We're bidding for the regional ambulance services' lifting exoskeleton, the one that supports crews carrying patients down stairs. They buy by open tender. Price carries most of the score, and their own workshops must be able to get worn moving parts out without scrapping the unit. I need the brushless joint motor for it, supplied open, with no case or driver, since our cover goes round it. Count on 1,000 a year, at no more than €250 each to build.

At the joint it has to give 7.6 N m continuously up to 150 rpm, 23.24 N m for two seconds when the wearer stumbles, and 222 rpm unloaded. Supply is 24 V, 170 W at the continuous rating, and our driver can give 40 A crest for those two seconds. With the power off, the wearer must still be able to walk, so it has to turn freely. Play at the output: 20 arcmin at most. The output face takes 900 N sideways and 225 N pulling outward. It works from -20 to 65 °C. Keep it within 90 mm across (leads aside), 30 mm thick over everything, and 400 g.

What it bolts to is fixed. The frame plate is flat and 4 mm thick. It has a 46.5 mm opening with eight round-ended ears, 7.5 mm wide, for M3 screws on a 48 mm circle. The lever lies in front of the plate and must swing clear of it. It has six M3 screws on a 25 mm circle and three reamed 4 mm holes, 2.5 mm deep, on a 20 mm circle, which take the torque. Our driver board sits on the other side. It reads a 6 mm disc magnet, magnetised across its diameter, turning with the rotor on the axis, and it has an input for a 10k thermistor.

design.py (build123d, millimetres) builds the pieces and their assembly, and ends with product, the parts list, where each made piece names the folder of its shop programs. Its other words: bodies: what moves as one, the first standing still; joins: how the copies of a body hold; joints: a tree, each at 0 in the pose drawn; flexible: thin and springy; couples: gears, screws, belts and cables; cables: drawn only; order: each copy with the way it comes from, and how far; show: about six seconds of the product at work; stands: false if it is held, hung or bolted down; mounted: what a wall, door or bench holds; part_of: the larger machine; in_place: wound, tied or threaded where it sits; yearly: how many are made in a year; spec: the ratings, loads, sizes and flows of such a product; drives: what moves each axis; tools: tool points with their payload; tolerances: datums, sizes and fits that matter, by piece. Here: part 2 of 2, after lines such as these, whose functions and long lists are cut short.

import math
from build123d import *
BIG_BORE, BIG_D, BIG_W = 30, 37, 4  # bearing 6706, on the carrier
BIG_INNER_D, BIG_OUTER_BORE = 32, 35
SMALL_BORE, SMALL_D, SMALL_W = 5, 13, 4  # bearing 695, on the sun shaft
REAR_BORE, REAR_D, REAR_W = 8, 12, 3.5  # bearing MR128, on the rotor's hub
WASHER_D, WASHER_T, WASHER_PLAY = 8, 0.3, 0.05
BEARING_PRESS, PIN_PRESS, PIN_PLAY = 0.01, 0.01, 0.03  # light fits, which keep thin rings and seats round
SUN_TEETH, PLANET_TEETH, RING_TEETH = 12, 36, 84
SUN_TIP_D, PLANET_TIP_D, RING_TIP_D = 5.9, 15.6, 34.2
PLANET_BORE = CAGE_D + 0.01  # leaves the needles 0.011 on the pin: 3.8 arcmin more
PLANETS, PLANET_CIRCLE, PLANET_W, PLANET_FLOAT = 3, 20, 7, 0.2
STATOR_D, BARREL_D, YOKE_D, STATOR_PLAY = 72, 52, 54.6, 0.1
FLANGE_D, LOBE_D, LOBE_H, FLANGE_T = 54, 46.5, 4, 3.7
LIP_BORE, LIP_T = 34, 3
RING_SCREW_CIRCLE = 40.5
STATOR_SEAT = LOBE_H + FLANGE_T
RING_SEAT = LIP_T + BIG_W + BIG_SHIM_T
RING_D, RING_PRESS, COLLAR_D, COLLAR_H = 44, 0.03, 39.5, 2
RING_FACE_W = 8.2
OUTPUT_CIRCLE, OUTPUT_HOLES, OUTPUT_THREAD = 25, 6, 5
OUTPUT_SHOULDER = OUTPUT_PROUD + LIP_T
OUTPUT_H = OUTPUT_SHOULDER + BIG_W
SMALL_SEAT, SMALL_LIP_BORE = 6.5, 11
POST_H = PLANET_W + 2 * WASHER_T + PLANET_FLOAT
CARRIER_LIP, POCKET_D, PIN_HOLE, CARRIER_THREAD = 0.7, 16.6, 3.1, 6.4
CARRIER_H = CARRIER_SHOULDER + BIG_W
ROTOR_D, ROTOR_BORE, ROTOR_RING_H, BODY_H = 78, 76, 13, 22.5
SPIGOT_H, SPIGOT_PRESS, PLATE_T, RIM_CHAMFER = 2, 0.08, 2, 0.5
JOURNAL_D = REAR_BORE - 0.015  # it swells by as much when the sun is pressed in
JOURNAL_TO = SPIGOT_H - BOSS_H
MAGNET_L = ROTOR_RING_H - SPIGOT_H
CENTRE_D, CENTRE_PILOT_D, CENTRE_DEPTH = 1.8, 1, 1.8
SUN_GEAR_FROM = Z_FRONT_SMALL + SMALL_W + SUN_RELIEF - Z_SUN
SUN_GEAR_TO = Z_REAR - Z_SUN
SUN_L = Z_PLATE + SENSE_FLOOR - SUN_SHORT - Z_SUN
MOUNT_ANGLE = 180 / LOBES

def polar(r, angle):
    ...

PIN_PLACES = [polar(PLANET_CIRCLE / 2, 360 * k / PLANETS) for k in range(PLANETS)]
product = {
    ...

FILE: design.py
    # At worst, seats, pins and teeth take 0.032 off a centre distance; backlash and the needles' play allow 0.036. The carrier tilts 4 arcmin at most
    "tolerances": {
        "Housing": {"general": "ISO 2768-fH", "datums": [[FLANGE_D / 2 - 1, 0, LOBE_H], [RING_D / 2, 0, RING_SEAT + 3]], "features": [
            {"at": [RING_D / 2, 0, RING_SEAT + 3], "size": "H6", "ra": 0.8},
            {"at": [(BIG_D - BEARING_PRESS) / 2, 0, LIP_T + 2], "size": "JS6", "position": 0.015, "ra": 0.8},
            {"at": [-BARREL_D / 2, 0, STATOR_SEAT + 3], "size": "h8", "position": 0.04},
            {"at": [LOBE_D / 2, 0, LOBE_H / 2], "size": "h9"}]},
        "Ring gear": {"general": "ISO 2768-fH", "datums": [[*polar(RING_SCREW_CIRCLE / 2, MOUNT_ANGLE), 0], [(RING_D + RING_PRESS) / 2, 0, 3]], "features": [
            {"at": [(RING_D + RING_PRESS) / 2, 0, 3], "size": "js6", "ra": 0.8},
            {"at": [(BIG_D - BEARING_PRESS) / 2, 0, RING_FACE_W + 2], "size": "H6", "position": 0.015, "ra": 0.8},
            {"at": [0, 0, RING_FACE_W / 2], "d": RING_TIP_D, "position": 0.02}]},
        "Output flange": {"general": "ISO 2768-fH", "datums": [[OUTPUT_CIRCLE / 2 + 1.5, 0, OUTPUT_H], [(BIG_BORE + BEARING_PRESS) / 2, 0, OUTPUT_H - 2]], "features": [
            {"at": [(BIG_BORE + BEARING_PRESS) / 2, 0, OUTPUT_H - 2], "size": "h6", "ra": 0.8},
            {"at": [(SMALL_D - BEARING_PRESS) / 2, 0, SMALL_SEAT - 2], "size": "H6", "position": 0.02, "ra": 0.8},
            *[{"at": [*at, OUTPUT_H / 2], "size": "JS6", "position": 0.012} for at in PIN_PLACES],
            {"at": [(BIG_BORE + BIG_INNER_D) / 4, 0, OUTPUT_SHOULDER], "place": 0.02}]},
        "Rear carrier": {"general": "ISO 2768-fH", "datums": [[-BIG_BORE / 2, 0, 0], [(BIG_BORE + BEARING_PRESS) / 2, 0, CARRIER_H - 2]], "features": [
            {"at": [(BIG_BORE + BEARING_PRESS) / 2, 0, CARRIER_H - 2], "size": "h6", "ra": 0.8},
            {"at": [(REAR_D - BEARING_PRESS) / 2, 0, CARRIER_H - 2], "size": "H6", "position": 0.015, "ra": 0.8},
            *[{"at": [*at, POST_H + PIN_HOLE / 2], "size": "H7", "position": 0.012} for at in PIN_PLACES],
            {"at": [(PLANET_CIRCLE + WASHER_D) / 2, 0, POST_H], "place": 0.03}]},
        # Sun and planets are ground true to their hardened teeth
        "Sun gear shaft": {"general": "ISO 2768-fH", "datums": [[CENTRE_D / 2 + 0.5, 0, 0], [*polar(SUN_TIP_D / 2, 180 / SUN_TEETH), SUN_GEAR_TO - 4]], "features": [
            {"at": [*polar(SMALL_BORE / 2, 180 / SUN_TEETH), SUN_GEAR_FROM - 2], "size": "h5", "position": 0.01, "ra": 0.4},
            {"at": [*polar(SMALL_BORE / 2, 180 / SUN_TEETH), SUN_L - 3], "size": "js5", "position": 0.01, "ra": 0.4}]},
        "Planet gear": {"general": "ISO 2768-fH", "datums": [[PLANET_CIRCLE / 4, 0, 0], [PLANET_TIP_D / 2, 0, PLANET_W / 2]], "features": [
            {"at": [PLANET_BORE / 2, 0, PLANET_W / 2], "size": "JS5", "position": 0.01, "ra": 0.2},
            {"at": [PLANET_CIRCLE / 4, 0, PLANET_W], "place": 0.02}]},
        "Rotor plate": {"general": "ISO 2768-fH", "datums": [[ROTOR_D / 2 - 0.5, 0, SPIGOT_H], [JOURNAL_D / 2, 0, JOURNAL_TO - 1.5]], "features": [
            {"at": [JOURNAL_D / 2, 0, JOURNAL_TO - 1.5], "size": "h6", "ra": 0.8},
            {"at": [(ROTOR_BORE + SPIGOT_PRESS) / 2, 0, SPIGOT_H / 2], "size": "js7", "position": 0.04}]},
        "Rotor ring": {"general": "ISO 2768-fH", "datums": [[ROTOR_D / 2 - 0.4, 0, ROTOR_RING_H], [ROTOR_BORE / 2, 0, MAGNET_L + 1]], "features": [
            {"at": [ROTOR_BORE / 2, 0, MAGNET_L + 1], "size": "JS7"}]},
    },
}
